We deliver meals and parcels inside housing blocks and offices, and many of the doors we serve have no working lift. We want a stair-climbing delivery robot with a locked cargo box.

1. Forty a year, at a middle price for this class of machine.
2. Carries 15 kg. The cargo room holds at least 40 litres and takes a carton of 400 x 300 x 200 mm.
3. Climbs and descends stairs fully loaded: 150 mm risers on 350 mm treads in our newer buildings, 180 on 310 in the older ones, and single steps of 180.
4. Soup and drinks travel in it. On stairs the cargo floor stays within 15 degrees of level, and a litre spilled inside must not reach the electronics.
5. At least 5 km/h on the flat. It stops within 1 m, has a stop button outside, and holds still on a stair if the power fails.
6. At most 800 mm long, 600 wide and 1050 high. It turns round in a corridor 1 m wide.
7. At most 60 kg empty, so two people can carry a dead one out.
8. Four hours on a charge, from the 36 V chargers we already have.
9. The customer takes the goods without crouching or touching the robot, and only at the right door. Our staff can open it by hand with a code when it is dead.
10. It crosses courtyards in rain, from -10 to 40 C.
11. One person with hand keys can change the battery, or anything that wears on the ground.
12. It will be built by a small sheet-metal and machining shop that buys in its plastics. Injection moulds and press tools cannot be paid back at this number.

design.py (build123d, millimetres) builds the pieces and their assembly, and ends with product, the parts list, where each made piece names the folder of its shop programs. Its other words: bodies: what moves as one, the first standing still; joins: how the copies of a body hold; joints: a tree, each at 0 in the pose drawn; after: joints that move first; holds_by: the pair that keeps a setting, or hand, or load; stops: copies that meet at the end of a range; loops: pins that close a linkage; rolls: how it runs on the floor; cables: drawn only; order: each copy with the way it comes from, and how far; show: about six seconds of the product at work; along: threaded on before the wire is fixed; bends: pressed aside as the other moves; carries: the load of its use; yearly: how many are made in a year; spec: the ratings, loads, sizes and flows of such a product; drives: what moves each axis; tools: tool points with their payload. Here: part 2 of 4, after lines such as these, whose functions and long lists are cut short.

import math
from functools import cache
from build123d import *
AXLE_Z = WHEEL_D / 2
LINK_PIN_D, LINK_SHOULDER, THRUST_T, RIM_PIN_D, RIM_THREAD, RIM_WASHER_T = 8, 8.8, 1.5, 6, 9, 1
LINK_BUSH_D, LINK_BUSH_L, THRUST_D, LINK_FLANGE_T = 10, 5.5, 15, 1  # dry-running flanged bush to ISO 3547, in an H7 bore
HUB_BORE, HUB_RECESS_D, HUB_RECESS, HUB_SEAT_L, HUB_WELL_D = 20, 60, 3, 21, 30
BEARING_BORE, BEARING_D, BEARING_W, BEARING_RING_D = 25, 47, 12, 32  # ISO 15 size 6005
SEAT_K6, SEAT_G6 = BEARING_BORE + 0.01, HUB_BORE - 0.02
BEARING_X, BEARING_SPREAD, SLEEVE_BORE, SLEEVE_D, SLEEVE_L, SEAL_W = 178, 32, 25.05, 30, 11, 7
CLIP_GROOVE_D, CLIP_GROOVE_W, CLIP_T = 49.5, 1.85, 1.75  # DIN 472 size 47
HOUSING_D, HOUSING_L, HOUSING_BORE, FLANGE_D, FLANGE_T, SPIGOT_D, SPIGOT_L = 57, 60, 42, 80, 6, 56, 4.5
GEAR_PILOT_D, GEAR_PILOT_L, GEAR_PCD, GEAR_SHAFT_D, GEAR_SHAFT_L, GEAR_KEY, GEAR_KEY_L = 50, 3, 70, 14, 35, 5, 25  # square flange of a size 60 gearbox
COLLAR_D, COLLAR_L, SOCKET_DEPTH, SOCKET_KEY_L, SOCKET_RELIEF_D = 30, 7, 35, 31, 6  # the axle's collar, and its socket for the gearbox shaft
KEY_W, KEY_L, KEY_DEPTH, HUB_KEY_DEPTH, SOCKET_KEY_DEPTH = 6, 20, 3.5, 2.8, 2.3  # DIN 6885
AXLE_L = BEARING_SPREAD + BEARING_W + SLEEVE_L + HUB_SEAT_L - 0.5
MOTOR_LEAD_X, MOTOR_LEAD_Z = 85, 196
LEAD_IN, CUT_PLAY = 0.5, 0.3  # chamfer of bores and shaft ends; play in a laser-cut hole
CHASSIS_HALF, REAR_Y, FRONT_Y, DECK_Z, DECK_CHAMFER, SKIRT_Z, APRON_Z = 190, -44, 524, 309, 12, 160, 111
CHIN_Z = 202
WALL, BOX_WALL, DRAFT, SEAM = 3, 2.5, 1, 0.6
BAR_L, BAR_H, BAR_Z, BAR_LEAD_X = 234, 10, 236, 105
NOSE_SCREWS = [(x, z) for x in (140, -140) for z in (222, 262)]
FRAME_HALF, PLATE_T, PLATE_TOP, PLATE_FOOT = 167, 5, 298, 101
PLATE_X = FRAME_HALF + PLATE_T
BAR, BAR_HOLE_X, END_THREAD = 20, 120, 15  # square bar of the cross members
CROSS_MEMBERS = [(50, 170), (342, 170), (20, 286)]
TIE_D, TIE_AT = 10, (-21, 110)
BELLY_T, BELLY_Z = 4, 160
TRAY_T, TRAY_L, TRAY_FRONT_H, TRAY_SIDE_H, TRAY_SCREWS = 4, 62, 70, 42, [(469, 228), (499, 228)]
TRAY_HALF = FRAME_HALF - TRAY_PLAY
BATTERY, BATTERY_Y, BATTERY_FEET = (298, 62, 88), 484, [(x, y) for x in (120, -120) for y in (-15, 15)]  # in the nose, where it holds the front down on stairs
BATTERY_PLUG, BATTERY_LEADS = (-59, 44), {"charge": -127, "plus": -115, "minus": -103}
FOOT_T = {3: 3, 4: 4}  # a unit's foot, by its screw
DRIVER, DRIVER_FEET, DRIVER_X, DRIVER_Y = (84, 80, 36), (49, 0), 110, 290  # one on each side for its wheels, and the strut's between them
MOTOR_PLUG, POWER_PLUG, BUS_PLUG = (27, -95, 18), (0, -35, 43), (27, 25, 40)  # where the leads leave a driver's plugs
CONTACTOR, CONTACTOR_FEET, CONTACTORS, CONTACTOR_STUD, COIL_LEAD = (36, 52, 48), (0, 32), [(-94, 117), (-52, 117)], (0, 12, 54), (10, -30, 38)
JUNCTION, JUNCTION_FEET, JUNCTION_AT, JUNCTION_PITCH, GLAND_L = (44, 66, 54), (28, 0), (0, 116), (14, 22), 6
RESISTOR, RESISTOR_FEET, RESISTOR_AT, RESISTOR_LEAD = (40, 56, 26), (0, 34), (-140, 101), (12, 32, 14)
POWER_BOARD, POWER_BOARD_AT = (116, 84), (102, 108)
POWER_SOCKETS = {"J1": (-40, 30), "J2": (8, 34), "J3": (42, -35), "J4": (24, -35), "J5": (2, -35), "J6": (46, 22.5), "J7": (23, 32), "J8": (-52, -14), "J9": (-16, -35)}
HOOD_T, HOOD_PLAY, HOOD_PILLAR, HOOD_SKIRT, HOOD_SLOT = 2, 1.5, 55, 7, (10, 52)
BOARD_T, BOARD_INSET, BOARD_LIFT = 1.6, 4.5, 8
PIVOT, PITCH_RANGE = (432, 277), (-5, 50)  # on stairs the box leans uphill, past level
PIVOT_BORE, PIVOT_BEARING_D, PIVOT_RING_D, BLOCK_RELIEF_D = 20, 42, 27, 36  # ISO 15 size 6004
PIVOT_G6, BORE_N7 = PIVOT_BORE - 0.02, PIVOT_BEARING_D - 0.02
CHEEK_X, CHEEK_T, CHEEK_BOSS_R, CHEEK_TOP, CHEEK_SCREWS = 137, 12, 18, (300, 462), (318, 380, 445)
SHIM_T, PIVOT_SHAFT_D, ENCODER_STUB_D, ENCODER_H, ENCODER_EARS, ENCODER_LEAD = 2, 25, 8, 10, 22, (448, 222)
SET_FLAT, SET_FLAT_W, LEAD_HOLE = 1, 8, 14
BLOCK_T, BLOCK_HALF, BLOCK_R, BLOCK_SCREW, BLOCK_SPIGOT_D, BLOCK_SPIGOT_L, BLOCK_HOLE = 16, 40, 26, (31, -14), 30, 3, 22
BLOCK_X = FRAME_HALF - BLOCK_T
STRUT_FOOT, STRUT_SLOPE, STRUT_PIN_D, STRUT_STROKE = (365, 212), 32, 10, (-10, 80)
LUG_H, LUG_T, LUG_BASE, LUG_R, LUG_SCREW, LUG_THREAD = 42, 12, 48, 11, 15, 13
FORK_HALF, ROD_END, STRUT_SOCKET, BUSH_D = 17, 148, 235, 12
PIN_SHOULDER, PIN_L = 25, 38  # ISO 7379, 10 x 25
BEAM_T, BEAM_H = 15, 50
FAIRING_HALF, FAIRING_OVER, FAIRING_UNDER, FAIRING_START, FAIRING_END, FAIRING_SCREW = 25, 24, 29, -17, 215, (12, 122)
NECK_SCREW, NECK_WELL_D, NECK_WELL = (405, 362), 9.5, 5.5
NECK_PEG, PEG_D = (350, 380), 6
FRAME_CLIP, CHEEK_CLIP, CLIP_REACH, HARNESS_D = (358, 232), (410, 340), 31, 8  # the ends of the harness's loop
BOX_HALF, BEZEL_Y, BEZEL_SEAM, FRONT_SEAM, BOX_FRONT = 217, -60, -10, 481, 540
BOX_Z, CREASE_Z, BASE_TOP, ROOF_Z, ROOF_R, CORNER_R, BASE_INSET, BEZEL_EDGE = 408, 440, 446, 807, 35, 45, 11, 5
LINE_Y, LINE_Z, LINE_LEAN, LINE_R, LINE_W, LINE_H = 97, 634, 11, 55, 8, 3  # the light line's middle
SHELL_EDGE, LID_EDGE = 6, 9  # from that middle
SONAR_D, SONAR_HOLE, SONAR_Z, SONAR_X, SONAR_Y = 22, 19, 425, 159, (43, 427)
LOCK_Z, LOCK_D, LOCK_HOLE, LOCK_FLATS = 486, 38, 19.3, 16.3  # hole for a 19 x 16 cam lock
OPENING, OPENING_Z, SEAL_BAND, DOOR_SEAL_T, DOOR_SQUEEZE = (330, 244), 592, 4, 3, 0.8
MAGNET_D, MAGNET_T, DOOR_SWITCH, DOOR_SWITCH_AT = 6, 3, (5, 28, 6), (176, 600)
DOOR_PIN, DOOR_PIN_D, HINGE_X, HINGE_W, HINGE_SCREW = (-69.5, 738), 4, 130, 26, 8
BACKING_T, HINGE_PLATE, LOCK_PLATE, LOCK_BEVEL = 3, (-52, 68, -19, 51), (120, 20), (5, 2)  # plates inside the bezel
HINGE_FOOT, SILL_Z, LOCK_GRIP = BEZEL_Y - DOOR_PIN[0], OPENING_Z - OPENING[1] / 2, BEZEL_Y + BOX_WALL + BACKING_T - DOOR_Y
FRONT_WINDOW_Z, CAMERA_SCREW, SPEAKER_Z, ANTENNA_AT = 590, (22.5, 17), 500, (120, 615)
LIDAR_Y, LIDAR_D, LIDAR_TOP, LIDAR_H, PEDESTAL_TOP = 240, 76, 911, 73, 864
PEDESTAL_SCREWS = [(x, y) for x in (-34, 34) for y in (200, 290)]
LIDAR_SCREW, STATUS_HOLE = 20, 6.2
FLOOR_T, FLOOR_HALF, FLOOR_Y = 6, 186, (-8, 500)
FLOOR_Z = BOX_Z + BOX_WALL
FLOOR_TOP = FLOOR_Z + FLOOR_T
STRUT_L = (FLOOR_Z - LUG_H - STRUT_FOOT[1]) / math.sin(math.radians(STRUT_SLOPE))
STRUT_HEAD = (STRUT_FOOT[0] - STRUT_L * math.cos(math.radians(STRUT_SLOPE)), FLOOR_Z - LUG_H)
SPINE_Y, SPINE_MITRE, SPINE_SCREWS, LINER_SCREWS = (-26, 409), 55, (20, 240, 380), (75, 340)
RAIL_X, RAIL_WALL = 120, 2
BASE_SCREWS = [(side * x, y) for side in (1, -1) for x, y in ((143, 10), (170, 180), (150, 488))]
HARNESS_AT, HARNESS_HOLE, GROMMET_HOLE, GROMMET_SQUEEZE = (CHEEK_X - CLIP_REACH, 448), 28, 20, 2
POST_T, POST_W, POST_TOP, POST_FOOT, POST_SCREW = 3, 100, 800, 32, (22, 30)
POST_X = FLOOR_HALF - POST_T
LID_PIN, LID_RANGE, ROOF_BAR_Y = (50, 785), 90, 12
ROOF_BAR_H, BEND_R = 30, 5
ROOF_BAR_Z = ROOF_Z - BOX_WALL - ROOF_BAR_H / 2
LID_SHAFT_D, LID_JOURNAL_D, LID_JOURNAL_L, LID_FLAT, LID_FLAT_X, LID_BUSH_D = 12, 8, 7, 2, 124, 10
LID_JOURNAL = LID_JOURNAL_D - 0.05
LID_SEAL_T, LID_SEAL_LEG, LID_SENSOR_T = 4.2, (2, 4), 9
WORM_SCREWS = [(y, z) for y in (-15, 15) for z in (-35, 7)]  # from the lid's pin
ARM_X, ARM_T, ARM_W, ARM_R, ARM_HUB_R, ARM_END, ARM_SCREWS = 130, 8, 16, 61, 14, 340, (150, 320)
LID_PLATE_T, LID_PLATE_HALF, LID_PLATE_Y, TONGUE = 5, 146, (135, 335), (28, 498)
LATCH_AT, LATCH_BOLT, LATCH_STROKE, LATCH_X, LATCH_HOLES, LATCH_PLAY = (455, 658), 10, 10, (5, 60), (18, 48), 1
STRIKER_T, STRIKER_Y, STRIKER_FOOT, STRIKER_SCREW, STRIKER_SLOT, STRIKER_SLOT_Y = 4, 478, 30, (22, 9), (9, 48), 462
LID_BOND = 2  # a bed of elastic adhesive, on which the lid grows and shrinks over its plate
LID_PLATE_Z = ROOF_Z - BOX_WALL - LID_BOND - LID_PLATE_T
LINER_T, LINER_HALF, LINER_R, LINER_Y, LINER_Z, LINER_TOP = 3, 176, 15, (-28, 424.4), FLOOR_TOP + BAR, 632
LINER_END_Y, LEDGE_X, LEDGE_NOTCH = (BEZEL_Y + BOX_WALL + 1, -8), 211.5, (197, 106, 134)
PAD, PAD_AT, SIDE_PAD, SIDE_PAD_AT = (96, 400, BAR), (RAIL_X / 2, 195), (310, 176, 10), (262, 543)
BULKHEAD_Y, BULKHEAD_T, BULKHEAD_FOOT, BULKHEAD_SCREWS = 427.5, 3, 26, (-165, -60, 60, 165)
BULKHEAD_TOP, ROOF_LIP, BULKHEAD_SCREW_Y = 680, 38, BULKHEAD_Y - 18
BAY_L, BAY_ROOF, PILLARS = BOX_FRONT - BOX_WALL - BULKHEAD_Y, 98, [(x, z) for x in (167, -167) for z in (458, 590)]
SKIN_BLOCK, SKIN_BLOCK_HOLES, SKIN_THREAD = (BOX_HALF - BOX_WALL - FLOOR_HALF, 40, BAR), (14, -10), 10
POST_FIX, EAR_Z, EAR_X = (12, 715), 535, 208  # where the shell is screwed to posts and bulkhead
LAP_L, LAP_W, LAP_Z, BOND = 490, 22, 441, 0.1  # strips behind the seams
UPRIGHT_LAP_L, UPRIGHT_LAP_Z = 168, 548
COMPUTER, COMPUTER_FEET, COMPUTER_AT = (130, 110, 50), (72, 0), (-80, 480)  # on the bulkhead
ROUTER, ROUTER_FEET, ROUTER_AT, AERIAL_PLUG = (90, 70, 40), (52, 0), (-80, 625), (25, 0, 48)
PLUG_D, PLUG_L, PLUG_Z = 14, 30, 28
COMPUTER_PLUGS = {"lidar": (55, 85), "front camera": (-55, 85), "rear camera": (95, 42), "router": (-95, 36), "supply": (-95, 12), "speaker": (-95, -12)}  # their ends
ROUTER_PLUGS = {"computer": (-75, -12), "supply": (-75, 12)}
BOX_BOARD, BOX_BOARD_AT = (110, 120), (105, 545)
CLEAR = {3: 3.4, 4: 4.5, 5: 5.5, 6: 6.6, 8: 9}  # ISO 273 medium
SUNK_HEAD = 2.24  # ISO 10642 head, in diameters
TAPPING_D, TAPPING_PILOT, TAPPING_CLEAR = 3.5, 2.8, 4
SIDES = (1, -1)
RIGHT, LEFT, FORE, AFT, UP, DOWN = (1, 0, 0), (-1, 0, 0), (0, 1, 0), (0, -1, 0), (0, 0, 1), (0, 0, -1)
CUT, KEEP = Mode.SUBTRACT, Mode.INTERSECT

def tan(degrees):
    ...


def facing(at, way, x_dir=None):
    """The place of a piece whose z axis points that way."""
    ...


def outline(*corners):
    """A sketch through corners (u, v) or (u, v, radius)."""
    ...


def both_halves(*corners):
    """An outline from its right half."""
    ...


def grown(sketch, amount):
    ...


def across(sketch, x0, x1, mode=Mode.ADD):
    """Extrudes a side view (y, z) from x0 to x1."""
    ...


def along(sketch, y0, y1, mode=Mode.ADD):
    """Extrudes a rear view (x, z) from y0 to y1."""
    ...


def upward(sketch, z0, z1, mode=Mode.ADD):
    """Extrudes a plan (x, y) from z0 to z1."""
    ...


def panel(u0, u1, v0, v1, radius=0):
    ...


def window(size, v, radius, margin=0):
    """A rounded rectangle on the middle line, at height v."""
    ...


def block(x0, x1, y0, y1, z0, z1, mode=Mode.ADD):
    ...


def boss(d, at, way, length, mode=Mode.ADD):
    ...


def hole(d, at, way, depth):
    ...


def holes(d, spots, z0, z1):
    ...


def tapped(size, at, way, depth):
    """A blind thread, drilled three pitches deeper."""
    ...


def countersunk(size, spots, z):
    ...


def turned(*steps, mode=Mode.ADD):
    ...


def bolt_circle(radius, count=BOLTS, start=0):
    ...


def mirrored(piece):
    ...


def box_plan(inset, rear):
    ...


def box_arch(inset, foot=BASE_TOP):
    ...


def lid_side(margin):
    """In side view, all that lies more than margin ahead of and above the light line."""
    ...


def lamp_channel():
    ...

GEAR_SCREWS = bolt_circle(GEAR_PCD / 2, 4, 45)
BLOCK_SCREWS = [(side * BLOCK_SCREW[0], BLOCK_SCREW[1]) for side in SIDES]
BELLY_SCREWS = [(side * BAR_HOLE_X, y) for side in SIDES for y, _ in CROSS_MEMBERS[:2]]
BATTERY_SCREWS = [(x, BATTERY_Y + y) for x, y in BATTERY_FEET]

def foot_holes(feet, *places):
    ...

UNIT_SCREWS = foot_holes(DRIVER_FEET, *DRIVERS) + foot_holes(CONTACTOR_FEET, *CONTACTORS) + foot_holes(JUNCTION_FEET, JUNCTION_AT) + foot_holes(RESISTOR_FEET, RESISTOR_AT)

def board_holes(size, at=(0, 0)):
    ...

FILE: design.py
def make_cross_member():
    with BuildPart() as bar:
        Box(2 * FRAME_HALF, BAR, BAR)
        for side in SIDES:
            tapped(6, (side * FRAME_HALF, 0, 0), (-side, 0, 0), END_THREAD)
            hole(6, (side * BAR_HOLE_X, 0, -BAR / 2), UP, BAR)
    return bar.part


def make_tie_bar():
    with BuildPart() as bar:
        boss(TIE_D, (-FRAME_HALF, 0, 0), RIGHT, 2 * FRAME_HALF)
        for side in SIDES:
            tapped(5, (side * FRAME_HALF, 0, 0), (-side, 0, 0), END_THREAD)
    return bar.part


def make_strut_beam():
    with BuildPart() as beam:
        Box(2 * FRAME_HALF, BEAM_T, BEAM_H)
        for z in (-LUG_SCREW, LUG_SCREW):
            hole(CLEAR[6], (0, -BEAM_T / 2, z), FORE, BEAM_T)
            for side in SIDES:
                tapped(6, (side * FRAME_HALF, 0, z), (-side, 0, 0), END_THREAD)
    return beam.part


def make_belly_plate():
    with BuildPart() as plate:
        upward(panel(1 - FRAME_HALF, FRAME_HALF - 1, CROSS_MEMBERS[0][0] - BAR / 2, CROSS_MEMBERS[1][0] + BAR / 2, 5), 0, BELLY_T)
        holes(CLEAR[6], BELLY_SCREWS, 0, BELLY_T)
        holes(4, UNIT_SCREWS, 0, BELLY_T)
        holes(3, board_holes(POWER_BOARD, POWER_BOARD_AT), 0, BELLY_T)
        holes(8, [(x, y) for x in (-100, 0, 100) for y in (66, 230)], 0, BELLY_T)  # drains
    return plate.part


def angle_section(t, foot, high):
    """A bent L whose outer corner is the origin; the foot points to -u."""
    return outline((-foot, 0), (0, 0, BEND_R + t), (0, high), (-t, high), (-t, t, BEND_R), (-foot, t))


def tray(t, half, length, front_high, side_high):
    """A sheet that ends at y = 0, with its front and both sides bent up and the corners between them cut away."""
    relief = BEND_R + 2 * t
    with BuildPart() as sheet:
        across(angle_section(t, length, front_high), relief - half, half - relief)
        along(both_halves((half, 0, BEND_R + t), (half, side_high), (half - t, side_high), (half - t, t, BEND_R)), -length, -relief)
    return sheet.part


def make_battery_tray():
    """It ties the side plates together at the nose, and backs the front cover against a knock."""
    with BuildPart() as nose:
        with Locations((0, FRONT_Y - WALL, CHIN_Z)):
            add(tray(TRAY_T, TRAY_HALF, TRAY_L, TRAY_FRONT_H, TRAY_SIDE_H))
        for y, z in TRAY_SCREWS:
            hole(5, (-TRAY_HALF, y, z), RIGHT, 2 * TRAY_HALF)
        for x, z in NOSE_SCREWS:
            hole(4, (x, FRONT_Y - WALL, z), AFT, TRAY_T)
        with Locations(*[facing((x, y, CHIN_Z), DOWN) for x, y in BATTERY_SCREWS]):
            countersunk(5, [(0, 0)], 0)
    return nose.part


def make_board_hood():
    """It sheds rain off the power board, whose top is z = 0. Each lead leaves through a slot."""
    plan = window(POWER_BOARD, 0, 3, HOOD_PLAY)
    with BuildPart() as hood:
        upward(grown(plan, HOOD_T), -HOOD_SKIRT, HOOD_PILLAR + HOOD_T)
        upward(plan, -HOOD_SKIRT, HOOD_PILLAR, CUT)
        holes(CLEAR[3], board_holes(POWER_BOARD), HOOD_PILLAR, HOOD_PILLAR + HOOD_T)
        for way, sockets in ((FORE, ("J2", "J6", "J7")), (LEFT, ("J1", "J8")), (AFT, ("J3", "J4", "J5", "J9"))):
            with Locations(*[facing((*POWER_SOCKETS[name], 0), UP, way) for name in sockets]):
                block(0, 30, -HOOD_SLOT[0] / 2, HOOD_SLOT[0] / 2, -HOOD_SKIRT, HOOD_SLOT[1], CUT)
    return hood.part


def bare_board(size):
    with BuildPart() as board:
        upward(window(size, 0, 3), 0, BOARD_T)
        holes(3.2, board_holes(size), 0, BOARD_T)
    return board.part


def make_power_board():
    return bare_board(POWER_BOARD)


def make_box_board():
    return bare_board(BOX_BOARD)


# ================================================================ wheel bearings
HOUSING_SEAT = BEARING_X - PLATE_X
HOUSING_GROOVE = HOUSING_SEAT + BEARING_SPREAD + BEARING_W
AXLE_SEAT_L = BEARING_SPREAD + BEARING_W + SLEEVE_L
KEY_Z = AXLE_SEAT_L + 0.3 + KEY_L / 2


def make_wheel_housing():
    """Its flange lies on the side plate at z = 0."""
    with BuildPart() as housing:
        turned((GEAR_PILOT_D, -SPIGOT_L, LEAD_IN), (SPIGOT_D, -SPIGOT_L, LEAD_IN), (SPIGOT_D, 0), (FLANGE_D, 0), (FLANGE_D, FLANGE_T, LEAD_IN), (HOUSING_D, FLANGE_T), (HOUSING_D, HOUSING_L, LEAD_IN),
               (BEARING_D, HOUSING_L, 1), (BEARING_D, HOUSING_SEAT), (HOUSING_BORE, HOUSING_SEAT), (HOUSING_BORE, -1), (GEAR_PILOT_D, -1))
        hole(CLIP_GROOVE_D, (0, 0, HOUSING_GROOVE), UP, CLIP_GROOVE_W)
        holes(CLEAR[5], GEAR_SCREWS, 0, FLANGE_T)
    return housing.part


def make_axle():
    """The inner bearing sits against its shoulder at z = 0."""
    with BuildPart() as axle:
        turned((0, SOCKET_DEPTH - COLLAR_L), (GEAR_SHAFT_D, SOCKET_DEPTH - COLLAR_L), (GEAR_SHAFT_D, -COLLAR_L, LEAD_IN), (COLLAR_D, -COLLAR_L, LEAD_IN), (COLLAR_D, 0, LEAD_IN), (SEAT_K6, 0),
               (SEAT_K6, AXLE_SEAT_L - 0.5, LEAD_IN), (SEAT_G6, AXLE_SEAT_L - 0.5), (SEAT_G6, AXLE_L, LEAD_IN), (0, AXLE_L))
        block(0, GEAR_SHAFT_D / 2 + SOCKET_KEY_DEPTH, -GEAR_KEY / 2, GEAR_KEY / 2, -COLLAR_L, SOCKET_KEY_L - COLLAR_L, CUT)
        hole(SOCKET_RELIEF_D, (0, 0, SOCKET_KEY_L - COLLAR_L), RIGHT, COLLAR_D / 2)  # the keyway's tool runs out here
        with BuildSketch(Plane.YZ.offset(HUB_BORE / 2 - KEY_DEPTH)):
            SlotCenterPoint((0, AXLE_L), (0, KEY_Z - (KEY_L - KEY_W) / 2), KEY_W)
        extrude(amount=KEY_W, mode=CUT)
        tapped(8, (0, 0, AXLE_L), DOWN, END_THREAD)
    return axle.part


def make_running_sleeve():
    """Clamped between bearings and hub; the seal's lip runs on it."""
    with BuildPart() as sleeve:
        turned((SLEEVE_BORE, 0, LEAD_IN), (SLEEVE_D, 0, LEAD_IN), (SLEEVE_D, SLEEVE_L), (SLEEVE_BORE, SLEEVE_L))
    return sleeve.part


# ================================================================ levelling
PIVOT_END = BLOCK_X + BEARING_W
STUB_END = PLATE_X + ENCODER_H - 1


def pivot_block_outline():
    return both_halves((BLOCK_HALF, -BLOCK_R, 6), (BLOCK_HALF, -4, 6), (11, BLOCK_R, 20))


def make_pivot_block():
    with BuildPart() as housing:
        upward(pivot_block_outline(), 0, BLOCK_T)
        turned((0, 0), (0, -BLOCK_SPIGOT_L), (BLOCK_SPIGOT_D, -BLOCK_SPIGOT_L, LEAD_IN), (BLOCK_SPIGOT_D, 0))
        with Locations((0, 0, BLOCK_T)):
            CounterSinkHole(BORE_N7 / 2, PIVOT_BEARING_D / 2 + LEAD_IN, BEARING_W, 90)
        hole(BLOCK_RELIEF_D, (0, 0, BLOCK_T), DOWN, BEARING_W + 1)
        hole(BLOCK_HOLE, (0, 0, BLOCK_T), DOWN, BLOCK_T + BLOCK_SPIGOT_L)
        holes(6, BLOCK_SCREWS, 0, BLOCK_T)
    return housing.part


def make_pivot_shaft():
    with BuildPart() as shaft:
        turned((0, -PIVOT_END), (PIVOT_G6, -PIVOT_END, LEAD_IN), (PIVOT_G6, -CHEEK_X), (PIVOT_SHAFT_D, -CHEEK_X), (PIVOT_SHAFT_D, CHEEK_X), (PIVOT_G6, CHEEK_X), (PIVOT_G6, PIVOT_END, LEAD_IN),
               (ENCODER_STUB_D, PIVOT_END), (ENCODER_STUB_D, STUB_END, LEAD_IN), (0, STUB_END))
        for side in SIDES:  # flats for the cheeks' set screws
            middle = side * (CHEEK_X + CHEEK_T / 2)
            block(PIVOT_BORE / 2 - SET_FLAT, PIVOT_BORE, -10, 10, middle - SET_FLAT_W / 2, middle + SET_FLAT_W / 2, CUT)
    return shaft.part


def make_cheek():
    (y, z), (rear, front) = PIVOT, CHEEK_TOP
    with BuildPart() as cheek:
        upward(outline((y - CHEEK_BOSS_R, z - CHEEK_BOSS_R, 14), (y + CHEEK_BOSS_R, z - CHEEK_BOSS_R, 12), (y + CHEEK_BOSS_R, z + 10, 9), (426, 302, 5), (426, 346, 30), (front, 398, 10), (front, FLOOR_Z),
                       (rear, FLOOR_Z), (rear, 371, 10), (404, 307, 15), (y - CHEEK_BOSS_R, z + 5, 20)), 0, CHEEK_T)
        with Locations(facing((y, z, CHEEK_T), UP), facing((y, z, 0), DOWN)):
            CounterSinkHole(PIVOT_BORE / 2, PIVOT_BORE / 2 + LEAD_IN, counter_sink_angle=90)
        holes(PEG_D + CUT_PLAY, [NECK_PEG], 0, CHEEK_T)
        holes(5, [NECK_SCREW], 0, CHEEK_T)
        holes(4, [CHEEK_CLIP], 0, CHEEK_T)
        hole(6, (y, z, CHEEK_T / 2), RIGHT, CHEEK_BOSS_R)
        for screw in CHEEK_SCREWS:
            tapped(6, (screw, FLOOR_Z, CHEEK_T / 2), AFT, END_THREAD)
    return cheek.part


def lug_outline():
    return outline((LUG_BASE / 2, LUG_H, 1), (-LUG_BASE / 2, LUG_H, 1), (-LUG_BASE / 2, LUG_H - 20, 8), (0, -23.5, LUG_R), (LUG_BASE / 2, LUG_H - 20, 8))


def make_strut_lug():
    with BuildPart() as lug:
        upward(lug_outline(), -LUG_T / 2, LUG_T / 2)
        holes(BUSH_D, [(0, 0)], -LUG_T / 2, LUG_T / 2)
        for side in SIDES:
            tapped(6, (side * LUG_SCREW, LUG_H, 0), AFT, LUG_THREAD)
    return lug.part


# ================================================================ inside the box
POST_SCREWS = [(u * (FLOOR_HALF - POST_SCREW[0]), LID_PIN[0] + v * POST_SCREW[1]) for u in SIDES for v in SIDES]
BULKHEAD_FEET = [(x, BULKHEAD_SCREW_Y) for x in BULKHEAD_SCREWS]
FLOOR_SCREWS, FOOT_SCREWS = [(0, y) for y in SPINE_SCREWS], POST_SCREWS + BULKHEAD_FEET
HEAD_LUG_SCREWS = [(0, STRUT_HEAD[0] + side * LUG_SCREW) for side in SIDES]
CHEEK_FEET = [(side * (CHEEK_X + CHEEK_T / 2), y) for side in SIDES for y in CHEEK_SCREWS]
BAY_SCREWS = foot_holes(COMPUTER_FEET, COMPUTER_AT) + foot_holes(ROUTER_FEET, ROUTER_AT)
BULKHEAD_THREADS = BAY_SCREWS + board_holes(BOX_BOARD, BOX_BOARD_AT)
EAR_SCREWS = [(side * (FLOOR_HALF + SKIN_BLOCK_HOLES[0]), EAR_Z) for side in SIDES]
LATCH_SCREWS = [(x, LATCH_AT[1]) for x in LATCH_HOLES]
STRIKER_SCREWS = [(STRIKER_T / 2 - STRIKER_SCREW[0], STRIKER_Y + side * STRIKER_SCREW[1]) for side in SIDES]
LID_SCREWS = [(side * (ARM_X + ARM_T / 2), y) for side in SIDES for y in ARM_SCREWS]
LID_SHOULDER = POST_X - 1.3
SENSOR_SCREWS = WORM_SCREWS[1::2]


def make_floor_plate():
    with BuildPart() as plate:
        upward(panel(-FLOOR_HALF, FLOOR_HALF, *FLOOR_Y, 15), 0, FLOOR_T)
        for side in SIDES:
            for x0, x1, y0, y1 in ((22, 108, 14, 130), (22, 108, 150, 266), (132, 170, 108, 166), (132, 170, 194, 266)):
                upward(panel(side * x0, side * x1, y0, y1, 15), 0, FLOOR_T, CUT)
        holes(CLEAR[6], CHEEK_FEET + HEAD_LUG_SCREWS, 0, FLOOR_T)
        holes(5, BASE_SCREWS + FOOT_SCREWS, 0, FLOOR_T)
        holes(GROMMET_HOLE, [HARNESS_AT], 0, FLOOR_T)
        with Locations(*[facing((x, y, 0), DOWN) for x, y in FLOOR_SCREWS]):
            countersunk(5, [(0, 0)], 0)
    return plate.part


def rail_side():
    """The mitred end reaches over the bulkhead's foot, so the liner is carried from end to end."""
    (rear, front), lean = SPINE_Y, BAR / 2 * tan(SPINE_MITRE)
    return outline((rear, 0), (front - lean, 0), (front + lean, BAR), (rear, BAR))


def make_floor_rail():
    with BuildPart() as rail:
        across(rail_side(), -BAR / 2, BAR / 2)
        along(window((BAR, BAR), BAR / 2, 2 * RAIL_WALL), SPINE_Y[0], BULKHEAD_Y, KEEP)
        along(window((BAR, BAR), BAR / 2, 2 * RAIL_WALL, -RAIL_WALL), SPINE_Y[0], BULKHEAD_Y, CUT)
    return rail.part


def make_spine():
    with BuildPart() as spine:
        across(rail_side(), -BAR / 2, BAR / 2)
        holes(5, [(0, y) for y in SPINE_SCREWS + LINER_SCREWS], 0, BAR)
        countersunk(6, HEAD_LUG_SCREWS, BAR)
    return spine.part


def make_post():
    pin = LID_PIN[1] - FLOOR_TOP
    with BuildPart() as post:
        along(angle_section(POST_T, POST_FOOT, POST_TOP - FLOOR_TOP), -POST_W / 2, POST_W / 2)
        hole(LID_BUSH_D, (0, 0, pin), LEFT, POST_T)
        for y, z in WORM_SCREWS:
            hole(CLEAR[4], (0, y, pin + z), LEFT, POST_T)
        for side in SIDES:
            hole(CLEAR[6], (0, side * (LID_PIN[0] - ROOF_BAR_Y), ROOF_BAR_Z - FLOOR_TOP), LEFT, POST_T)
            hole(CLEAR[6], (0, side * (LID_PIN[0] - POST_FIX[0]), POST_FIX[1] - FLOOR_TOP), LEFT, POST_T)
            hole(CLEAR[5], (-POST_SCREW[0], side * POST_SCREW[1], 0), UP, POST_T)
    return post.part


def make_roof_bar():
    with BuildPart() as bar:
        Box(2 * POST_X, BEAM_T, ROOF_BAR_H)
        for side in SIDES:
            tapped(6, (side * POST_X, 0, 0), (-side, 0, 0), END_THREAD)
    return bar.part


def make_bulkhead():
    """Its top is bent forward as a roof over the electronics, with lips that keep rain out while the lid is open."""
    t, high, eaves = BULKHEAD_T, BULKHEAD_TOP - FLOOR_TOP, BEND_R + 2 * BULKHEAD_T
    section = outline((-BULKHEAD_FOOT, 0), (0, 0, BEND_R + t), (0, high - t, BEND_R), (eaves, high - t), (eaves, high), (-t, high, BEND_R + t), (-t, t, BEND_R), (-BULKHEAD_FOOT, t))
    with BuildPart() as bulkhead:
        across(section, -FLOOR_HALF, FLOOR_HALF)
        for side in SIDES:  # bend reliefs
            block(side * (FLOOR_HALF - eaves), side * FLOOR_HALF, -t, eaves, high - eaves, high, CUT)
        with Locations(facing((0, BAY_ROOF, high), DOWN, LEFT)):
            add(tray(t, FLOOR_HALF, BAY_ROOF - eaves, ROOF_LIP, ROOF_LIP))
        along(window((2 * EAR_X, 30), EAR_Z - FLOOR_TOP, 5), -t, 0)
        upward(window(STRIKER_SLOT, STRIKER_SLOT_Y - BULKHEAD_Y, 3), high - t, high, CUT)
        holes(CLEAR[5], [(x, y - BULKHEAD_Y) for x, y in BULKHEAD_FEET], 0, BULKHEAD_T)
        for size, spots in ((3, BULKHEAD_THREADS), (CLEAR[4], PILLARS + LATCH_SCREWS), (CLEAR[6], EAR_SCREWS)):
            for x, z in spots:
                hole(size, (x, 0, z - FLOOR_TOP), AFT, BULKHEAD_T)
    return bulkhead.part


def liner_section(inset):
    half, floor, radius = LINER_HALF - inset, LINER_Z + inset, LINER_R - inset
    return both_halves((half, floor, radius), (half, LINER_TOP), (half - LINER_T, LINER_TOP), (half - LINER_T, floor + LINER_T, radius - LINER_T))


def make_liner():
    with BuildPart() as liner:
        along(liner_section(0), *LINER_Y)
        holes(CLEAR[5], [(0, y) for y in LINER_SCREWS], LINER_Z, LINER_Z + LINER_T)
    return liner.part


def make_liner_end():
    """Lapped into the liner, it carries the tub over the rear rangers to the bezel."""
    with BuildPart() as end:
        along(liner_section(LINER_T), *LINER_END_Y)
    return end.part

def make_ledge():
    """It closes the gap between liner and shell. The post stands in its slot, and the leads go down through its notch."""
    with BuildPart() as ledge:
        upward(panel(LINER_HALF - 2 * LINER_T, LEDGE_X, LINER_END_Y[0], LINER_Y[1], 3), -LINER_T / 2, LINER_T / 2)
        upward(panel(POST_X - 0.5, FLOOR_HALF + 0.5, BEZEL_Y, LID_PIN[0] + POST_W / 2 + 2, 1.5), -LINER_T, LINER_T, CUT)
        upward(panel(LEDGE_NOTCH[0], BOX_HALF, *LEDGE_NOTCH[1:], 3), -LINER_T, LINER_T, CUT)
    return ledge.part


def flat_pad(length, width, thick, radius=5):
    with BuildPart() as pad:
        upward(window((length, width), 0, radius), 0, thick)
    return pad.part


def make_floor_insulation():
    return flat_pad(*PAD)


def make_side_insulation():
    return flat_pad(*SIDE_PAD)


def make_side_lap():
    return flat_pad(LAP_L, LAP_W, BOX_WALL, 2)


def make_upright_lap():
    return flat_pad(LAP_W, UPRIGHT_LAP_L, BOX_WALL, 2)


def make_skin_block():
    """Bonded inside the shell; a screw goes into its side at a post, or into its end at the bulkhead."""
    with BuildPart() as fixing:
        Box(*SKIN_BLOCK, align=(Align.MIN, Align.CENTER, Align.CENTER))
        tapped(5, (0, SKIN_BLOCK_HOLES[1], 0), RIGHT, SKIN_THREAD)
        tapped(5, (SKIN_BLOCK_HOLES[0], SKIN_BLOCK[1] / 2, 0), AFT, SKIN_THREAD)
    return fixing.part


def make_hinge_plate():
    """It spreads a hinge's pull over the bezel; the origin lies between the screws."""
    with BuildPart() as plate:
        upward(panel(*HINGE_PLATE, 8), -BACKING_T / 2, BACKING_T / 2)
        holes(CLEAR[4], [(side * HINGE_SCREW, 0) for side in SIDES], -BACKING_T / 2, BACKING_T / 2)
    return plate.part


def lock_plate_section():
    """The cam rides up its bevelled edge."""
    high, (run, rise) = LOCK_PLATE[1], LOCK_BEVEL
    return (-high, 0), (0, 0), (0, BACKING_T - rise), (-run, BACKING_T), (-high, BACKING_T)


def make_lock_plate():
    with BuildPart() as plate:
        across(outline(*lock_plate_section()), -LOCK_PLATE[0] / 2, LOCK_PLATE[0] / 2)
    return plate.part


def make_arch_lap():
    with BuildPart() as lap:
        along(box_arch(BOX_WALL, LAP_Z + LAP_W / 2), -LAP_W / 2, LAP_W / 2)
        along(box_arch(2 * BOX_WALL, LAP_Z), -LAP_W / 2, LAP_W / 2, CUT)
    return lap.part


def make_door_seal():
    with BuildPart() as seal:
        upward(window(OPENING, 0, 10, SEAL_BAND), 0, DOOR_SEAL_T)
        upward(window(OPENING, 0, 10), 0, DOOR_SEAL_T, CUT)
    return seal.part


def make_lid_shaft():
    end = LID_SHOULDER + LID_JOURNAL_L
    with BuildPart() as shaft:
        turned((0, -end), (LID_JOURNAL, -end, LEAD_IN), (LID_JOURNAL, -LID_SHOULDER), (LID_SHAFT_D, -LID_SHOULDER), (LID_SHAFT_D, LID_SHOULDER), (LID_JOURNAL, LID_SHOULDER), (LID_JOURNAL, end, LEAD_IN), (0, end))
        for side in SIDES:  # flats for the worm wheel and the goosenecks' set screws
            block(LID_SHAFT_D / 2 - LID_FLAT, LID_SHAFT_D, -10, 10, side * LID_FLAT_X, side * end, CUT)
    return shaft.part


def make_gooseneck():
    """It swings round the edge of the roof as the lid opens."""
    top, half = LID_PLATE_Z - LID_PIN[1], ARM_W / 2
    with BuildPart() as arm:
        with BuildSketch() as side:
            Circle(ARM_R + ARM_W)
            Circle(ARM_R, mode=CUT)
            add(panel(-half, ARM_END, -ARM_END, top), mode=KEEP)
            add(panel(-half, half, -ARM_R - half, 0))
            add(panel(ARM_R + half, ARM_END - LID_PIN[0], top - ARM_W, top))
            Circle(ARM_HUB_R)
            fillet(side.vertices(), 4)
        extrude(amount=ARM_T)
        with BuildSketch():  # the flat carries the torque; the set screw takes up its play
            Circle(LID_SHAFT_D / 2 + 0.1)
            add(panel(-ARM_HUB_R, ARM_HUB_R, -ARM_HUB_R, LID_SHAFT_D / 2 - LID_FLAT + 0.1), mode=KEEP)
        extrude(amount=ARM_T, mode=CUT)
        hole(5, (0, 0, ARM_T / 2), FORE, ARM_HUB_R)
        for y in ARM_SCREWS:
            hole(CLEAR[4], (y - LID_PIN[0], top, ARM_T / 2), AFT, ARM_W)
    return arm.part


def lid_frame(thickness):
    upward(both_halves((LID_PLATE_HALF, LID_PLATE_Y[0], 10), (LID_PLATE_HALF, LID_PLATE_Y[1], 10), (TONGUE[0], LID_PLATE_Y[1], 20), (*TONGUE, 10)), 0, thickness)
    upward(panel(-16, 16, LID_PLATE_Y[1], STRIKER_Y - 25, 12), 0, thickness, CUT)
    for side in SIDES:
        upward(panel(side * 46, side * 124, LID_PLATE_Y[0] + 18, LID_PLATE_Y[1] - 18, 12), 0, thickness, CUT)
    holes(10, PEDESTAL_SCREWS, 0, thickness)
    holes(50, [(0, LIDAR_Y)], 0, thickness)


def make_lid_plate():
    with BuildPart() as plate:
        lid_frame(LID_PLATE_T)
        holes(4, LID_SCREWS + STRIKER_SCREWS, 0, LID_PLATE_T)
    return plate.part


def make_lid_adhesive():
    with BuildPart() as bed:
        lid_frame(LID_BOND)
    return bed.part


def make_striker():
    """It hangs from the lid plate: z points down, y to the rear. The latch's bolt passes through its eye."""
    y, z = STRIKER_Y - LATCH_AT[0], LID_PLATE_Z - LATCH_AT[1] + LATCH_BOLT / 2 + LATCH_PLAY
    with BuildPart() as striker:
        along(angle_section(STRIKER_T, STRIKER_FOOT, z + 10), -18, y + 14)
        across(outline((-18, 0), (18, 0), (18, 20), (y + 14, z - 22), (y + 14, z + 10, 8), (y - 14, z + 10, 8), (y - 14, z - 22), (-18, 20)), -STRIKER_FOOT, 0, KEEP)
        across(panel(y - 8, y + 8, z - 17, z, 2), -STRIKER_T, 0, CUT)
        holes(CLEAR[4], [(-STRIKER_SCREW[0], side * STRIKER_SCREW[1]) for side in SIDES], 0, STRIKER_T)
    return striker.part


# ================================================================ bought units, inside
def make_gearbox():
    with BuildPart() as gearbox:
        upward(window((62, 62), 0, 7), -12, 0)
        turned((0, -56), (60, -56), (60, 0), (GEAR_PILOT_D - 0.04, 0), (GEAR_PILOT_D - 0.04, GEAR_PILOT_L, LEAD_IN), (0, GEAR_PILOT_L))
        hole(17.05, (0, 0, GEAR_PILOT_L), DOWN, 25)
        holes(5, GEAR_SCREWS, -12, 0)
    return gearbox.part


def make_gearbox_shaft():
    with BuildPart() as shaft:
        turned((0, -21.9), (17, -21.9), (17, GEAR_PILOT_L), (GEAR_SHAFT_D - 0.03, GEAR_PILOT_L), (GEAR_SHAFT_D - 0.03, GEAR_SHAFT_L, LEAD_IN), (0, GEAR_SHAFT_L))
        across(window((GEAR_KEY - 0.02, GEAR_KEY_L), GEAR_SHAFT_L - 2.5 - GEAR_KEY_L / 2, 2.4), 0, GEAR_SHAFT_D / 2 + 2)
    return shaft.part


def make_wheel_motor():
    with BuildPart() as motor:
        turned((0, -106), (70, -106, 2), (70, -56, 2), (0, -56))
        boss(16, (0, 0, MOTOR_LEAD_X - FRAME_HALF), RIGHT, MOTOR_LEAD_Z - AXLE_Z)  # gland of its hybrid lead
    return motor.part


def make_wheel_brake():
    with BuildPart() as brake:
        turned((0, -132), (50, -132, 1.5), (50, -116), (47, -116), (47, -113), (50, -113), (50, -106), (0, -106))
        upward(panel(-36, -22, -5, 5, 3), -126, -122)  # latching release lever, reached from below
    return brake.part


def make_wheel_encoder():
    with BuildPart() as encoder:
        turned((0, -143), (40, -143, 2), (40, -132), (0, -132))
    return encoder.part


def fork(pin_z, way):
    """A strut's end round a lug; the shoulder screw goes into its right arm."""
    across(outline((-11, pin_z + way * 24), (-11, pin_z - way * 11, 10), (11, pin_z - way * 11, 10), (11, pin_z + way * 24)), -FORK_HALF, PIN_L - FORK_HALF)
    block(-LUG_T / 2 - 0.2, LUG_T / 2 + 0.2, -11, 11, pin_z - way * 11, pin_z + way * 16, CUT)
    hole(STRUT_PIN_D, (-FORK_HALF, 0, pin_z), RIGHT, PIN_SHOULDER)
    hole(8, (-FORK_HALF, 0, pin_z), RIGHT, PIN_L)


def make_strut_motor():
    with BuildPart() as motor:
        turned((0, 24), (42, 24, 2), (42, 52), (40, 52), (40, 54), (42, 54), (42, 110), (0, 110))  # brake and encoder, then the motor
        fork(0, 1)
    return motor.part


def make_strut_tube():
    with BuildPart() as tube:
        upward(window((42, 42), 0, 4), 110, 135)  # planetary stage and thrust bearings
        turned((0, 135), (36, 135), (36, 259, 2), (20.05, 259), (20.05, ROD_END + STRUT_STROKE[0]), (0, ROD_END + STRUT_STROKE[0]))
        boss(12, (0, -14, STRUT_SOCKET), AFT, 12)
        for side in SIDES:
            hole(4, (side * FAIRING_SCREW[0], -21, FAIRING_SCREW[1]), FORE, 8)
    return tube.part


def make_strut_rod():
    with BuildPart() as rod:
        boss(20, (0, 0, ROD_END), UP, STRUT_L - ROD_END - 20)
        fork(STRUT_L, -1)
    return rod.part


def make_pitch_encoder():
    with BuildPart() as encoder:
        turned((14.1, 0), (36, 0), (36, ENCODER_H, 1), (14.1, ENCODER_H))
        for side in SIDES:
            upward(panel(side * 15, side * (ENCODER_EARS + 4), -4, 4, 2), 0, 2)
        block(-5, 5, -22, -16, 2, 8)  # socket
        holes(CLEAR[3], [(side * ENCODER_EARS, 0) for side in SIDES], 0, 2)
    return encoder.part


def make_lid_motor():
    with BuildPart() as motor:
        upward(panel(-20, 20, -40, 18, 4), -33, 0)
        boss(31, (0, -40, -17), AFT, 56)
        block(10, 20, -84, -76, -22, -12)  # socket
        hole(20, (0, 0, 0), DOWN, 33)
        holes(4, WORM_SCREWS, -7, 0)
    return motor.part


def make_worm_wheel_hub():
    with BuildPart() as hub:
        turned((LID_SHAFT_D + 0.04, -33), (19.95, -33), (19.95, -1.5), (LID_SHAFT_D + 0.04, -1.5))
        block(-5, 5, LID_SHAFT_D / 2 - LID_FLAT + 0.03, 8, -33, -1.5)
    return hub.part


def make_lid_sensor():
    """It reads a magnet on the shaft's end, so the lid's angle is known after a power cut or a slip of the clutch."""
    with BuildPart() as sensor:
        upward(window((40, 24), 0, 4), 0, LID_SENSOR_T)
        hole(12, (0, 0, 0), UP, 6.5)
        holes(4, SENSOR_SCREWS, 0, 7)
    return sensor.part


def make_magnet():
    with BuildPart() as magnet:
        turned((0, 0), (MAGNET_D, 0, 0.15), (MAGNET_D, MAGNET_T, 0.15), (0, MAGNET_T))
    return magnet.part


def make_latch():
    back = BULKHEAD_Y - LATCH_AT[0]
    with BuildPart() as latch:
        along(panel(*LATCH_X, -14, 14, 2), back, 9)
        across(window((LATCH_BOLT, LATCH_BOLT), 0, 1, 0.1), LATCH_X[0], 20 + LATCH_STROKE, CUT)
        for x in LATCH_HOLES:
            hole(4, (x, back, 0), FORE, 7)
    return latch.part


def make_latch_bolt():
    tip = LATCH_X[0] - LATCH_STROKE
    with BuildPart() as bolt:
        across(window((LATCH_BOLT, LATCH_BOLT), 0, 1), tip, 20)
        along(outline((tip, -3), (tip + 9, 6), (tip, 6)), -LATCH_BOLT, LATCH_BOLT, CUT)
    return bolt.part


def cased_unit(size, feet, screw=4):
    """A case on a foot plate with a screw at each end."""
    upward(window([max(side, 2 * foot + 10) for side, foot in zip(size, feet)], 0, 3), 0, FOOT_T[screw])
    upward(window(size, 0, 3), 0, size[2])
    holes(CLEAR[screw], foot_holes(feet, (0, 0)), 0, FOOT_T[screw])


def side_plugs(size, plugs):
    for u, v in plugs.values():
        boss(PLUG_D, (u, v, PLUG_Z), (-u, 0, 0) if abs(u) > size[0] / 2 else AFT, PLUG_L)


def make_driver():
    with BuildPart() as driver:
        cased_unit(DRIVER, DRIVER_FEET)
        with GridLocations(DRIVER[0], 8, 2, 9):
            block(-3, 3, -2, 2, 10, DRIVER[2], CUT)  # cooling ribs
        boss(16, POWER_PLUG, FORE, 35)
        for side in SIDES:
            boss(21, (side * MOTOR_PLUG[0], *MOTOR_PLUG[1:]), FORE, 55)  # M17 hybrid plug
            boss(10, (side * BUS_PLUG[0], *BUS_PLUG[1:]), (-side, 0, 0), 22)  # angled M8 plug
    return driver.part


def make_contactor():
    with BuildPart() as contactor:
        cased_unit(CONTACTOR, CONTACTOR_FEET)
        for side in SIDES:
            boss(10, (0, side * CONTACTOR_STUD[1], CONTACTOR_STUD[2]), DOWN, GLAND_L)
        boss(8, COIL_LEAD, FORE, GLAND_L)
    return contactor.part


def junction_gland(way, k):
    """The end of gland -1, 0 or 1 on the distribution box's front, right side or top."""
    (width, length, high), (u, v) = JUNCTION, JUNCTION_PITCH
    return Vector({FORE: (k * u, length / 2, POWER_PLUG[2]), RIGHT: (width / 2, k * v, POWER_PLUG[2]), UP: (0, k * v, high)}[way]) + Vector(way) * GLAND_L


def make_distribution_box():
    with BuildPart() as box:
        cased_unit(JUNCTION, JUNCTION_FEET)
        for way, glands in ((FORE, (-1, 0, 1)), (UP, (-1, 0, 1)), (RIGHT, SIDES)):
            for k in glands:
                boss(12, junction_gland(way, k), -Vector(way), GLAND_L)
    return box.part


def make_brake_resistor():
    with BuildPart() as resistor:
        cased_unit(RESISTOR, RESISTOR_FEET)
        with GridLocations(7, 0, 5, 1):
            block(-1.5, 1.5, -RESISTOR[1], RESISTOR[1], RESISTOR[2] - 4, RESISTOR[2], CUT)  # cooling ribs
        boss(9, RESISTOR_LEAD, AFT, GLAND_L)
    return resistor.part


def make_computer():
    with BuildPart() as computer:
        cased_unit(COMPUTER, COMPUTER_FEET, 3)
        with GridLocations(8, 0, 15, 1):
            block(-2, 2, -COMPUTER[1], COMPUTER[1], COMPUTER[2] - 9, COMPUTER[2], CUT)  # cooling ribs
        side_plugs(COMPUTER, COMPUTER_PLUGS)
    return computer.part


def make_router():
    with BuildPart() as router:
        cased_unit(ROUTER, ROUTER_FEET, 3)
        side_plugs(ROUTER, ROUTER_PLUGS)
        for side in SIDES:
            boss(9, (side * AERIAL_PLUG[0], *AERIAL_PLUG[1:]), DOWN, 9)
    return router.part


def make_battery():
    (y, z), middle = BATTERY_PLUG, BATTERY_LEADS["plus"]
    with BuildPart() as battery:
        Box(*BATTERY, align=(Align.CENTER, Align.CENTER, Align.MIN))
        fillet(battery.edges(), 4)
        along(panel(middle - 19, middle + 19, z - 8, z + 8, 4), y, 0)  # keyed plug
        holes(5, BATTERY_FEET, 0, 8)
    return battery.part


def make_main_switch():
    with BuildPart() as switch:
        turned((0, -47), (20, -47), (20, -13), (22, -13), (22, 0), (34, 0), (34, 5, 1.5), (0, 5))
        upward(window((8, 28), 0, 3), 5, 14)
    return switch.part


def make_main_fuse():
    with BuildPart() as fuse:
        turned((0, -47), (20, -47), (20, -13), (22, -13), (22, 0), (28, 0), (28, 5, 1), (14, 5), (14, 13, 2), (0, 13))
    return fuse.part


def make_charge_socket():
    with BuildPart() as socket:
        turned((0, -28), (18, -28), (18, -13), (22, -13), (22, 0), (30, 0), (30, 3), (26, 3), (26, 10, 1.5), (0, 10))
    return socket.part


def make_lid_seal():
    """It runs over the roof and down both sides; its leg is stuck inside the shell's edge."""
    with BuildPart() as leg:
        along(box_arch(BOX_WALL), 0, FRONT_SEAM)
        across(lid_side(SHELL_EDGE - LID_SEAL_LEG[1]), -BOX_HALF, BOX_HALF, KEEP)
    with BuildPart() as seal:
        along(box_arch(0), 0, FRONT_SEAM)
        across(lid_side(SHELL_EDGE), -BOX_HALF - 5, BOX_HALF + 5, KEEP)
        add(leg.part)
        along(box_arch(BOX_WALL + LID_SEAL_LEG[0]), 0, FRONT_SEAM, CUT)
        across(lid_side(SHELL_EDGE + LID_SEAL_T), -BOX_HALF - 5, BOX_HALF + 5, CUT)
    return seal.part


def make_front_lid_seal():
    edge = LINE_Z + SHELL_EDGE
    with BuildPart() as seal:
        upward(box_plan(0, FRONT_SEAM), edge, edge + LID_SEAL_T)
        upward(box_plan(BOX_WALL, FRONT_SEAM), edge - LID_SEAL_LEG[1], edge)
        upward(box_plan(BOX_WALL + LID_SEAL_LEG[0], FRONT_SEAM), 0, ROOF_Z, CUT)
    return seal.part


def make_speaker():
    with BuildPart() as speaker:
        turned((0, 4), (12, 4), (35, 0), (40, 0), (40, 3), (24, 8), (24, 15), (0, 15))
    return speaker.part


# ================================================================ bought units, outside
def make_light_line():
    with BuildPart() as line:
        along(box_arch(-LINE_H), 0, BOX_FRONT - CORNER_R)
        along(box_arch(0), 0, BOX_FRONT, CUT)
        across(lid_side(-LINE_W / 2), -BOX_HALF - 5, BOX_HALF + 5, KEEP)
        across(lid_side(LINE_W / 2), -BOX_HALF - 5, BOX_HALF + 5, CUT)
    return line.part


def make_light_bar():
    with BuildPart() as bar:
        upward(window((BAR_L, BAR_H), 0, 3), -WALL, 3)
        fillet(bar.edges().group_by(Axis.Z)[-1], 2)
    return bar.part


@cache
def make_right_lamp_strip():
    with BuildPart() as strip:
        along(grown(lamp_channel(), -1), BEZEL_Y - 2, BEZEL_Y)
    return strip.part


def make_left_lamp_strip():
    return mirrored(make_right_lamp_strip())


def make_status_lamp():
    with BuildPart() as lamp:
        turned((0, -6), (STATUS_HOLE - 0.2, -6), (STATUS_HOLE - 0.2, 0), (8, 0), (8, 23, 1.5), (0, 23))
    return lamp.part


def make_camera():
    with BuildPart() as camera:
        along(window((110, 20), 0, 7), 2, 22)
        along(window((104, 16), 0, 7.5), 0, 2)
        for x, d in ((-44, 9), (-10, 8), (4, 5), (12, 7), (44, 9)):
            hole(d, (x, 0, 0), FORE, 0.8)
        for side in SIDES:
            hole(3, (side * CAMERA_SCREW[0], CAMERA_SCREW[1], -10), UP, 6)
        block(34, 46, 22, 28, -3, 3)  # USB-C plug
    return camera.part


def make_lidar_base():
    with BuildPart() as base:
        turned((0, -10), (7, -10), (9, 0), (LIDAR_D, 0, 1), (LIDAR_D, 25, 1), (0, 25))
        holes(3, [(u * LIDAR_SCREW, v * LIDAR_SCREW) for u in SIDES for v in SIDES], 0, 8)
    return base.part


def make_lidar_window():
    with BuildPart() as glass:
        boss(LIDAR_D - 6, (0, 0, 25), UP, 28)
    return glass.part


def make_lidar_cap():
    with BuildPart() as cap:
        turned((0, 53), (LIDAR_D, 53), (LIDAR_D, 60), (44, 62), (44, LIDAR_H - 2), (0, LIDAR_H - 2))
        with PolarLocations(0, 24):
            block(21, LIDAR_D / 2 - 0.2, -1.2, 1.2, 59, LIDAR_H)
    return cap.part


def make_sonar():
    with BuildPart() as sonar:
        turned((0, -14), (SONAR_HOLE - 0.2, -14, 1), (SONAR_HOLE - 0.2, 0), (SONAR_D, 0), (SONAR_D, 1.5, 0.8), (16, 1.5), (16, 1), (0, 1))
    return sonar.part


def make_stop_body():
    with BuildPart() as body:
        turned((0, -13), (22, -13), (22, 0), (29.5, 0), (29.5, 6, 1), (18.3, 6), (18.3, -2), (0, -2))
    return body.part


def make_stop_head():
    with BuildPart() as head:
        turned((0, 2), (18, 2), (18, 10), (40, 10, 1), (37, 28, 2.5), (0, 29))
        with BuildSketch(Plane.XY.offset(27.8)):  # arrows that show the way to turn
            for start in (0, 120, 240):
                SlotArc(CenterArc((0, 0), 11, start, 80), 2)
        extrude(amount=2, mode=CUT)
    return head.part


def make_contact_block():
    with BuildPart() as contacts:
        upward(window((29.5, 29.5), 0, 2), -19, -13)
        block(-10, 10, -19, 19, -47, -19)
    return contacts.part


def make_nut(d, flats, high):
    with BuildPart() as nut:
        with BuildSketch():
            RegularPolygon(flats / 2, 6, major_radius=False)
            Circle(d / 2, mode=CUT)
        extrude(amount=high)
    return nut.part


def make_lock_body():
    with BuildPart() as body:
        turned((12.2, -16), (19, -16), (19, 0), (12.2, 0))
        Box(16, 20, 40, mode=KEEP)
        turned((12.2, 0), (LOCK_D, 0), (LOCK_D, 7, 2), (12.2, 7))
    return body.part


def make_lock_knob():
    with BuildPart() as knob:
        turned((0, -LOCK_GRIP), (12, -LOCK_GRIP), (12, 7), (32, 7), (30, 18, 2), (0, 18))
        with GridLocations(0, 7, 1, 3):  # three dials in their windows
            block(-6, 6, -2.5, 2.5, 15, 18, CUT)
            boss(13, (0, -2, 12.5), FORE, 4)
    return knob.part


def make_lock_cam():
    grip = -LOCK_GRIP
    with BuildPart() as cam:
        upward(panel(-9, 9, -30, 9, 6), grip - 3, grip)
        along(both_halves((10, grip - 3), (10, grip - 2.4), (3, grip)), -30, 9, KEEP)  # ramps on its flanks and its tip draw the door onto its seal
        across(outline((-31, grip - 2.4), (-25, grip), (-31, grip)), -9, 9, CUT)
        boss(9, (0, 0, grip - 3), DOWN, 2.5)
    return cam.part


# ================================================================ standard parts
def hex_socket(flats, top, depth):
    upward(outline(*bolt_circle(flats / math.sqrt(3))), top - depth, top, CUT)


def make_button_screw(d, length):  # ISO 7380
    head, high, key = {3: (5.7, 1.65, 2), 4: (7.6, 2.2, 2.5), 5: (9.5, 2.75, 3), 6: (10.5, 3.3, 4), 8: (14, 4.4, 5)}[d]
    with BuildPart() as screw:
        with BuildSketch(Plane.XZ):
            with BuildLine():
                Polyline((0.65 * key, high), (0, high), (0, -length), (0.4 * d, -length), (d / 2, 0.1 * d - length), (d / 2, 0), (head / 2, 0), (head / 2, 0.15 * high))
                RadiusArc((0.65 * key, high), (head / 2, 0.15 * high), 0.6 * head)
            make_face()
        revolve()
        hex_socket(key, high, 0.6 * high)
    return screw.part


def make_cap_screw(d, length):  # ISO 4762
    head, key = {5: (8.5, 4), 6: (10, 5)}[d]
    with BuildPart() as screw:
        turned((0, -length), (d, -length, 0.1 * d), (d, 0), (head, 0), (head, d, 0.4), (0, d))
        hex_socket(key, d, 0.55 * d)
    return screw.part


def make_sunk_screw(d, length):  # ISO 10642
    with BuildPart() as screw:
        turned((0, -length), (d, -length, 0.1 * d), (d, (1 - SUNK_HEAD) * d / 2), (SUNK_HEAD * d, 0), (0, 0))
        hex_socket({4: 2.5, 5: 3, 6: 4}[d], 0, 0.44 * d)
    return screw.part


def make_set_screw(d, length):  # ISO 4026
    with BuildPart() as screw:
        turned((0, -length), (d, -length, 0.15 * d), (d, 0, 0.3), (0, 0))
        hex_socket(d / 2, 0, d / 2)
    return screw.part


def make_tapping_screw(length):  # ISO 7049
    with BuildPart() as screw:
        turned((0, -length), (0.7, -length), (TAPPING_D, 2.8 - length), (TAPPING_D, 0), (6.6, 0), (6.6, 2.9, 1.1), (0, 2.9))
        with PolarLocations(0, 2, angular_range=180):
            block(-1.8, 1.8, -0.4, 0.4, 1.4, 3, CUT)
    return screw.part


def make_shoulder_screw():  # ISO 7379, 10 x 25, M8
    with BuildPart() as screw:
        turned((0, -PIN_L), (8, -PIN_L, 0.8), (8, -PIN_SHOULDER), (STRUT_PIN_D - 0.04, -PIN_SHOULDER, 0.3), (STRUT_PIN_D - 0.04, 0), (16, 0), (16, 7, 0.5), (0, 7))
        hex_socket(5, 7, 4)
    return screw.part


def make_link_screw(d, shoulder, size, length, head, high):
    """A low-head shoulder screw; the shoulder's end is z = 0."""
    with BuildPart() as screw:
        turned((0, -length), (size, -length, 0.1 * size), (size, 0), (d - 0.04, 0), (d - 0.04, shoulder), (head, shoulder), (head, shoulder + high, 0.6), (0, shoulder + high))
        hex_socket(d / 2, shoulder + high, 2.5)
    return screw.part


def make_standoff(d, length, flats, stud):
    with BuildPart() as standoff:
        upward(outline(*bolt_circle(flats / math.sqrt(3))), 0, length)
        boss(d, (0, 0, 0), DOWN, stud)
        hole(d, (0, 0, length), DOWN, 2 * d)
    return standoff.part


def make_bay_pillar():
    with BuildPart() as pillar:
        upward(outline(*bolt_circle(7 / math.sqrt(3))), 0, BAY_L)
        hole(4, (0, 0, 0), UP, 10)
        hole(4, (0, 0, BAY_L), DOWN, 10)
    return pillar.part


def make_ring(bore, outside, width):
    """A washer, shim, sleeve or bearing ring."""
    with BuildPart() as ring:
        turned((bore, 0), (outside, 0), (outside, width), (bore, width))
    return ring.part


def make_bearing_outer(d, ring_d):
    with BuildPart() as ring:
        turned((ring_d + 0.2, 0), (d, 0, 0.6), (d, BEARING_W, 0.6), (ring_d + 0.2, BEARING_W))
        for z in (0, BEARING_W - 0.3):
            hole(d - 7, (0, 0, z), UP, 0.3)  # the seals lie back
    return ring.part


def make_bearing_inner(bore, ring_d):
    with BuildPart() as ring:
        turned((bore, 0, 0.6), (ring_d, 0), (ring_d, BEARING_W), (bore, BEARING_W, 0.6))
    return ring.part


def make_circlip():
    with BuildPart() as clip:
        boss(CLIP_GROOVE_D, (0, 0, 0), UP, CLIP_T)
        hole(42.5, (0, -0.8, 0), UP, CLIP_T)
        for side in SIDES:
            boss(5.5, (side * 6, -20.8, 0), UP, CLIP_T)
            hole(2.5, (side * 6, -20.8, 0), UP, CLIP_T)
        block(-3.5, 3.5, -CLIP_GROOVE_D, 0, 0, CLIP_T, CUT)
    return clip.part


def make_shaft_seal():
    case = BEARING_D - 3
    with BuildPart() as seal:
        turned((case, 0), (BEARING_D + 0.2, 0, 0.5), (BEARING_D + 0.2, SEAL_W), (SLEEVE_D + 1, SEAL_W), (SLEEVE_D, 3), (SLEEVE_D, 2), (SLEEVE_D + 4, 1), (SLEEVE_D + 4, SEAL_W - 2), (case, SEAL_W - 2))
    return seal.part


def make_hub_key():
    with BuildPart() as key:
        with BuildSketch():
            SlotOverall(KEY_L, KEY_W)
        extrude(amount=KEY_W)
    return key.part


def make_door_pin():
    with BuildPart() as pin:
        turned((0, 0), (DOOR_PIN_D, 0, LEAD_IN), (DOOR_PIN_D, 60, LEAD_IN), (0, 60))
    return pin.part


def make_link_bush():
    """Its flange lies on the link, at z = 0, and takes the thrust of the screw's head."""
    end, outside = LINK_FLANGE_T - LINK_BUSH_L, LINK_BUSH_D + 0.06
    with BuildPart() as bush:
        turned((LINK_PIN_D, end), (outside, end, 0.3), (outside, 0), (THRUST_D, 0), (THRUST_D, LINK_FLANGE_T), (LINK_PIN_D, LINK_FLANGE_T, 0.4))
    return bush.part


def make_lid_bush():
    with BuildPart() as bush:
        turned((LID_JOURNAL_D, -5), (LID_BUSH_D + 0.06, -5, 0.3), (LID_BUSH_D + 0.06, 0), (15, 0), (15, 1), (LID_JOURNAL_D, 1, 0.4))
    return bush.part


def make_harness_clip():
    with BuildPart() as clip:
        turned((0, -5), (4, -5, 0.4), (4, 0), (8, 0), (8, CLIP_REACH), (0, CLIP_REACH))
        boss(HARNESS_D + 5, (-5, 0, CLIP_REACH), RIGHT, 10)
        hole(HARNESS_D, (-5, 0, CLIP_REACH), RIGHT, 10)
    return clip.part


def make_grommet(d, wall, bore):
    with BuildPart() as grommet:
        turned((bore, -3), (d - 1, -3), (d + 2, 0), (d, 0), (d, wall), (d + 5, wall), (d + 5, wall + 2), (bore, wall + 2))
    return grommet.part


# ================================================================ where the copies stand
HOME = Location()
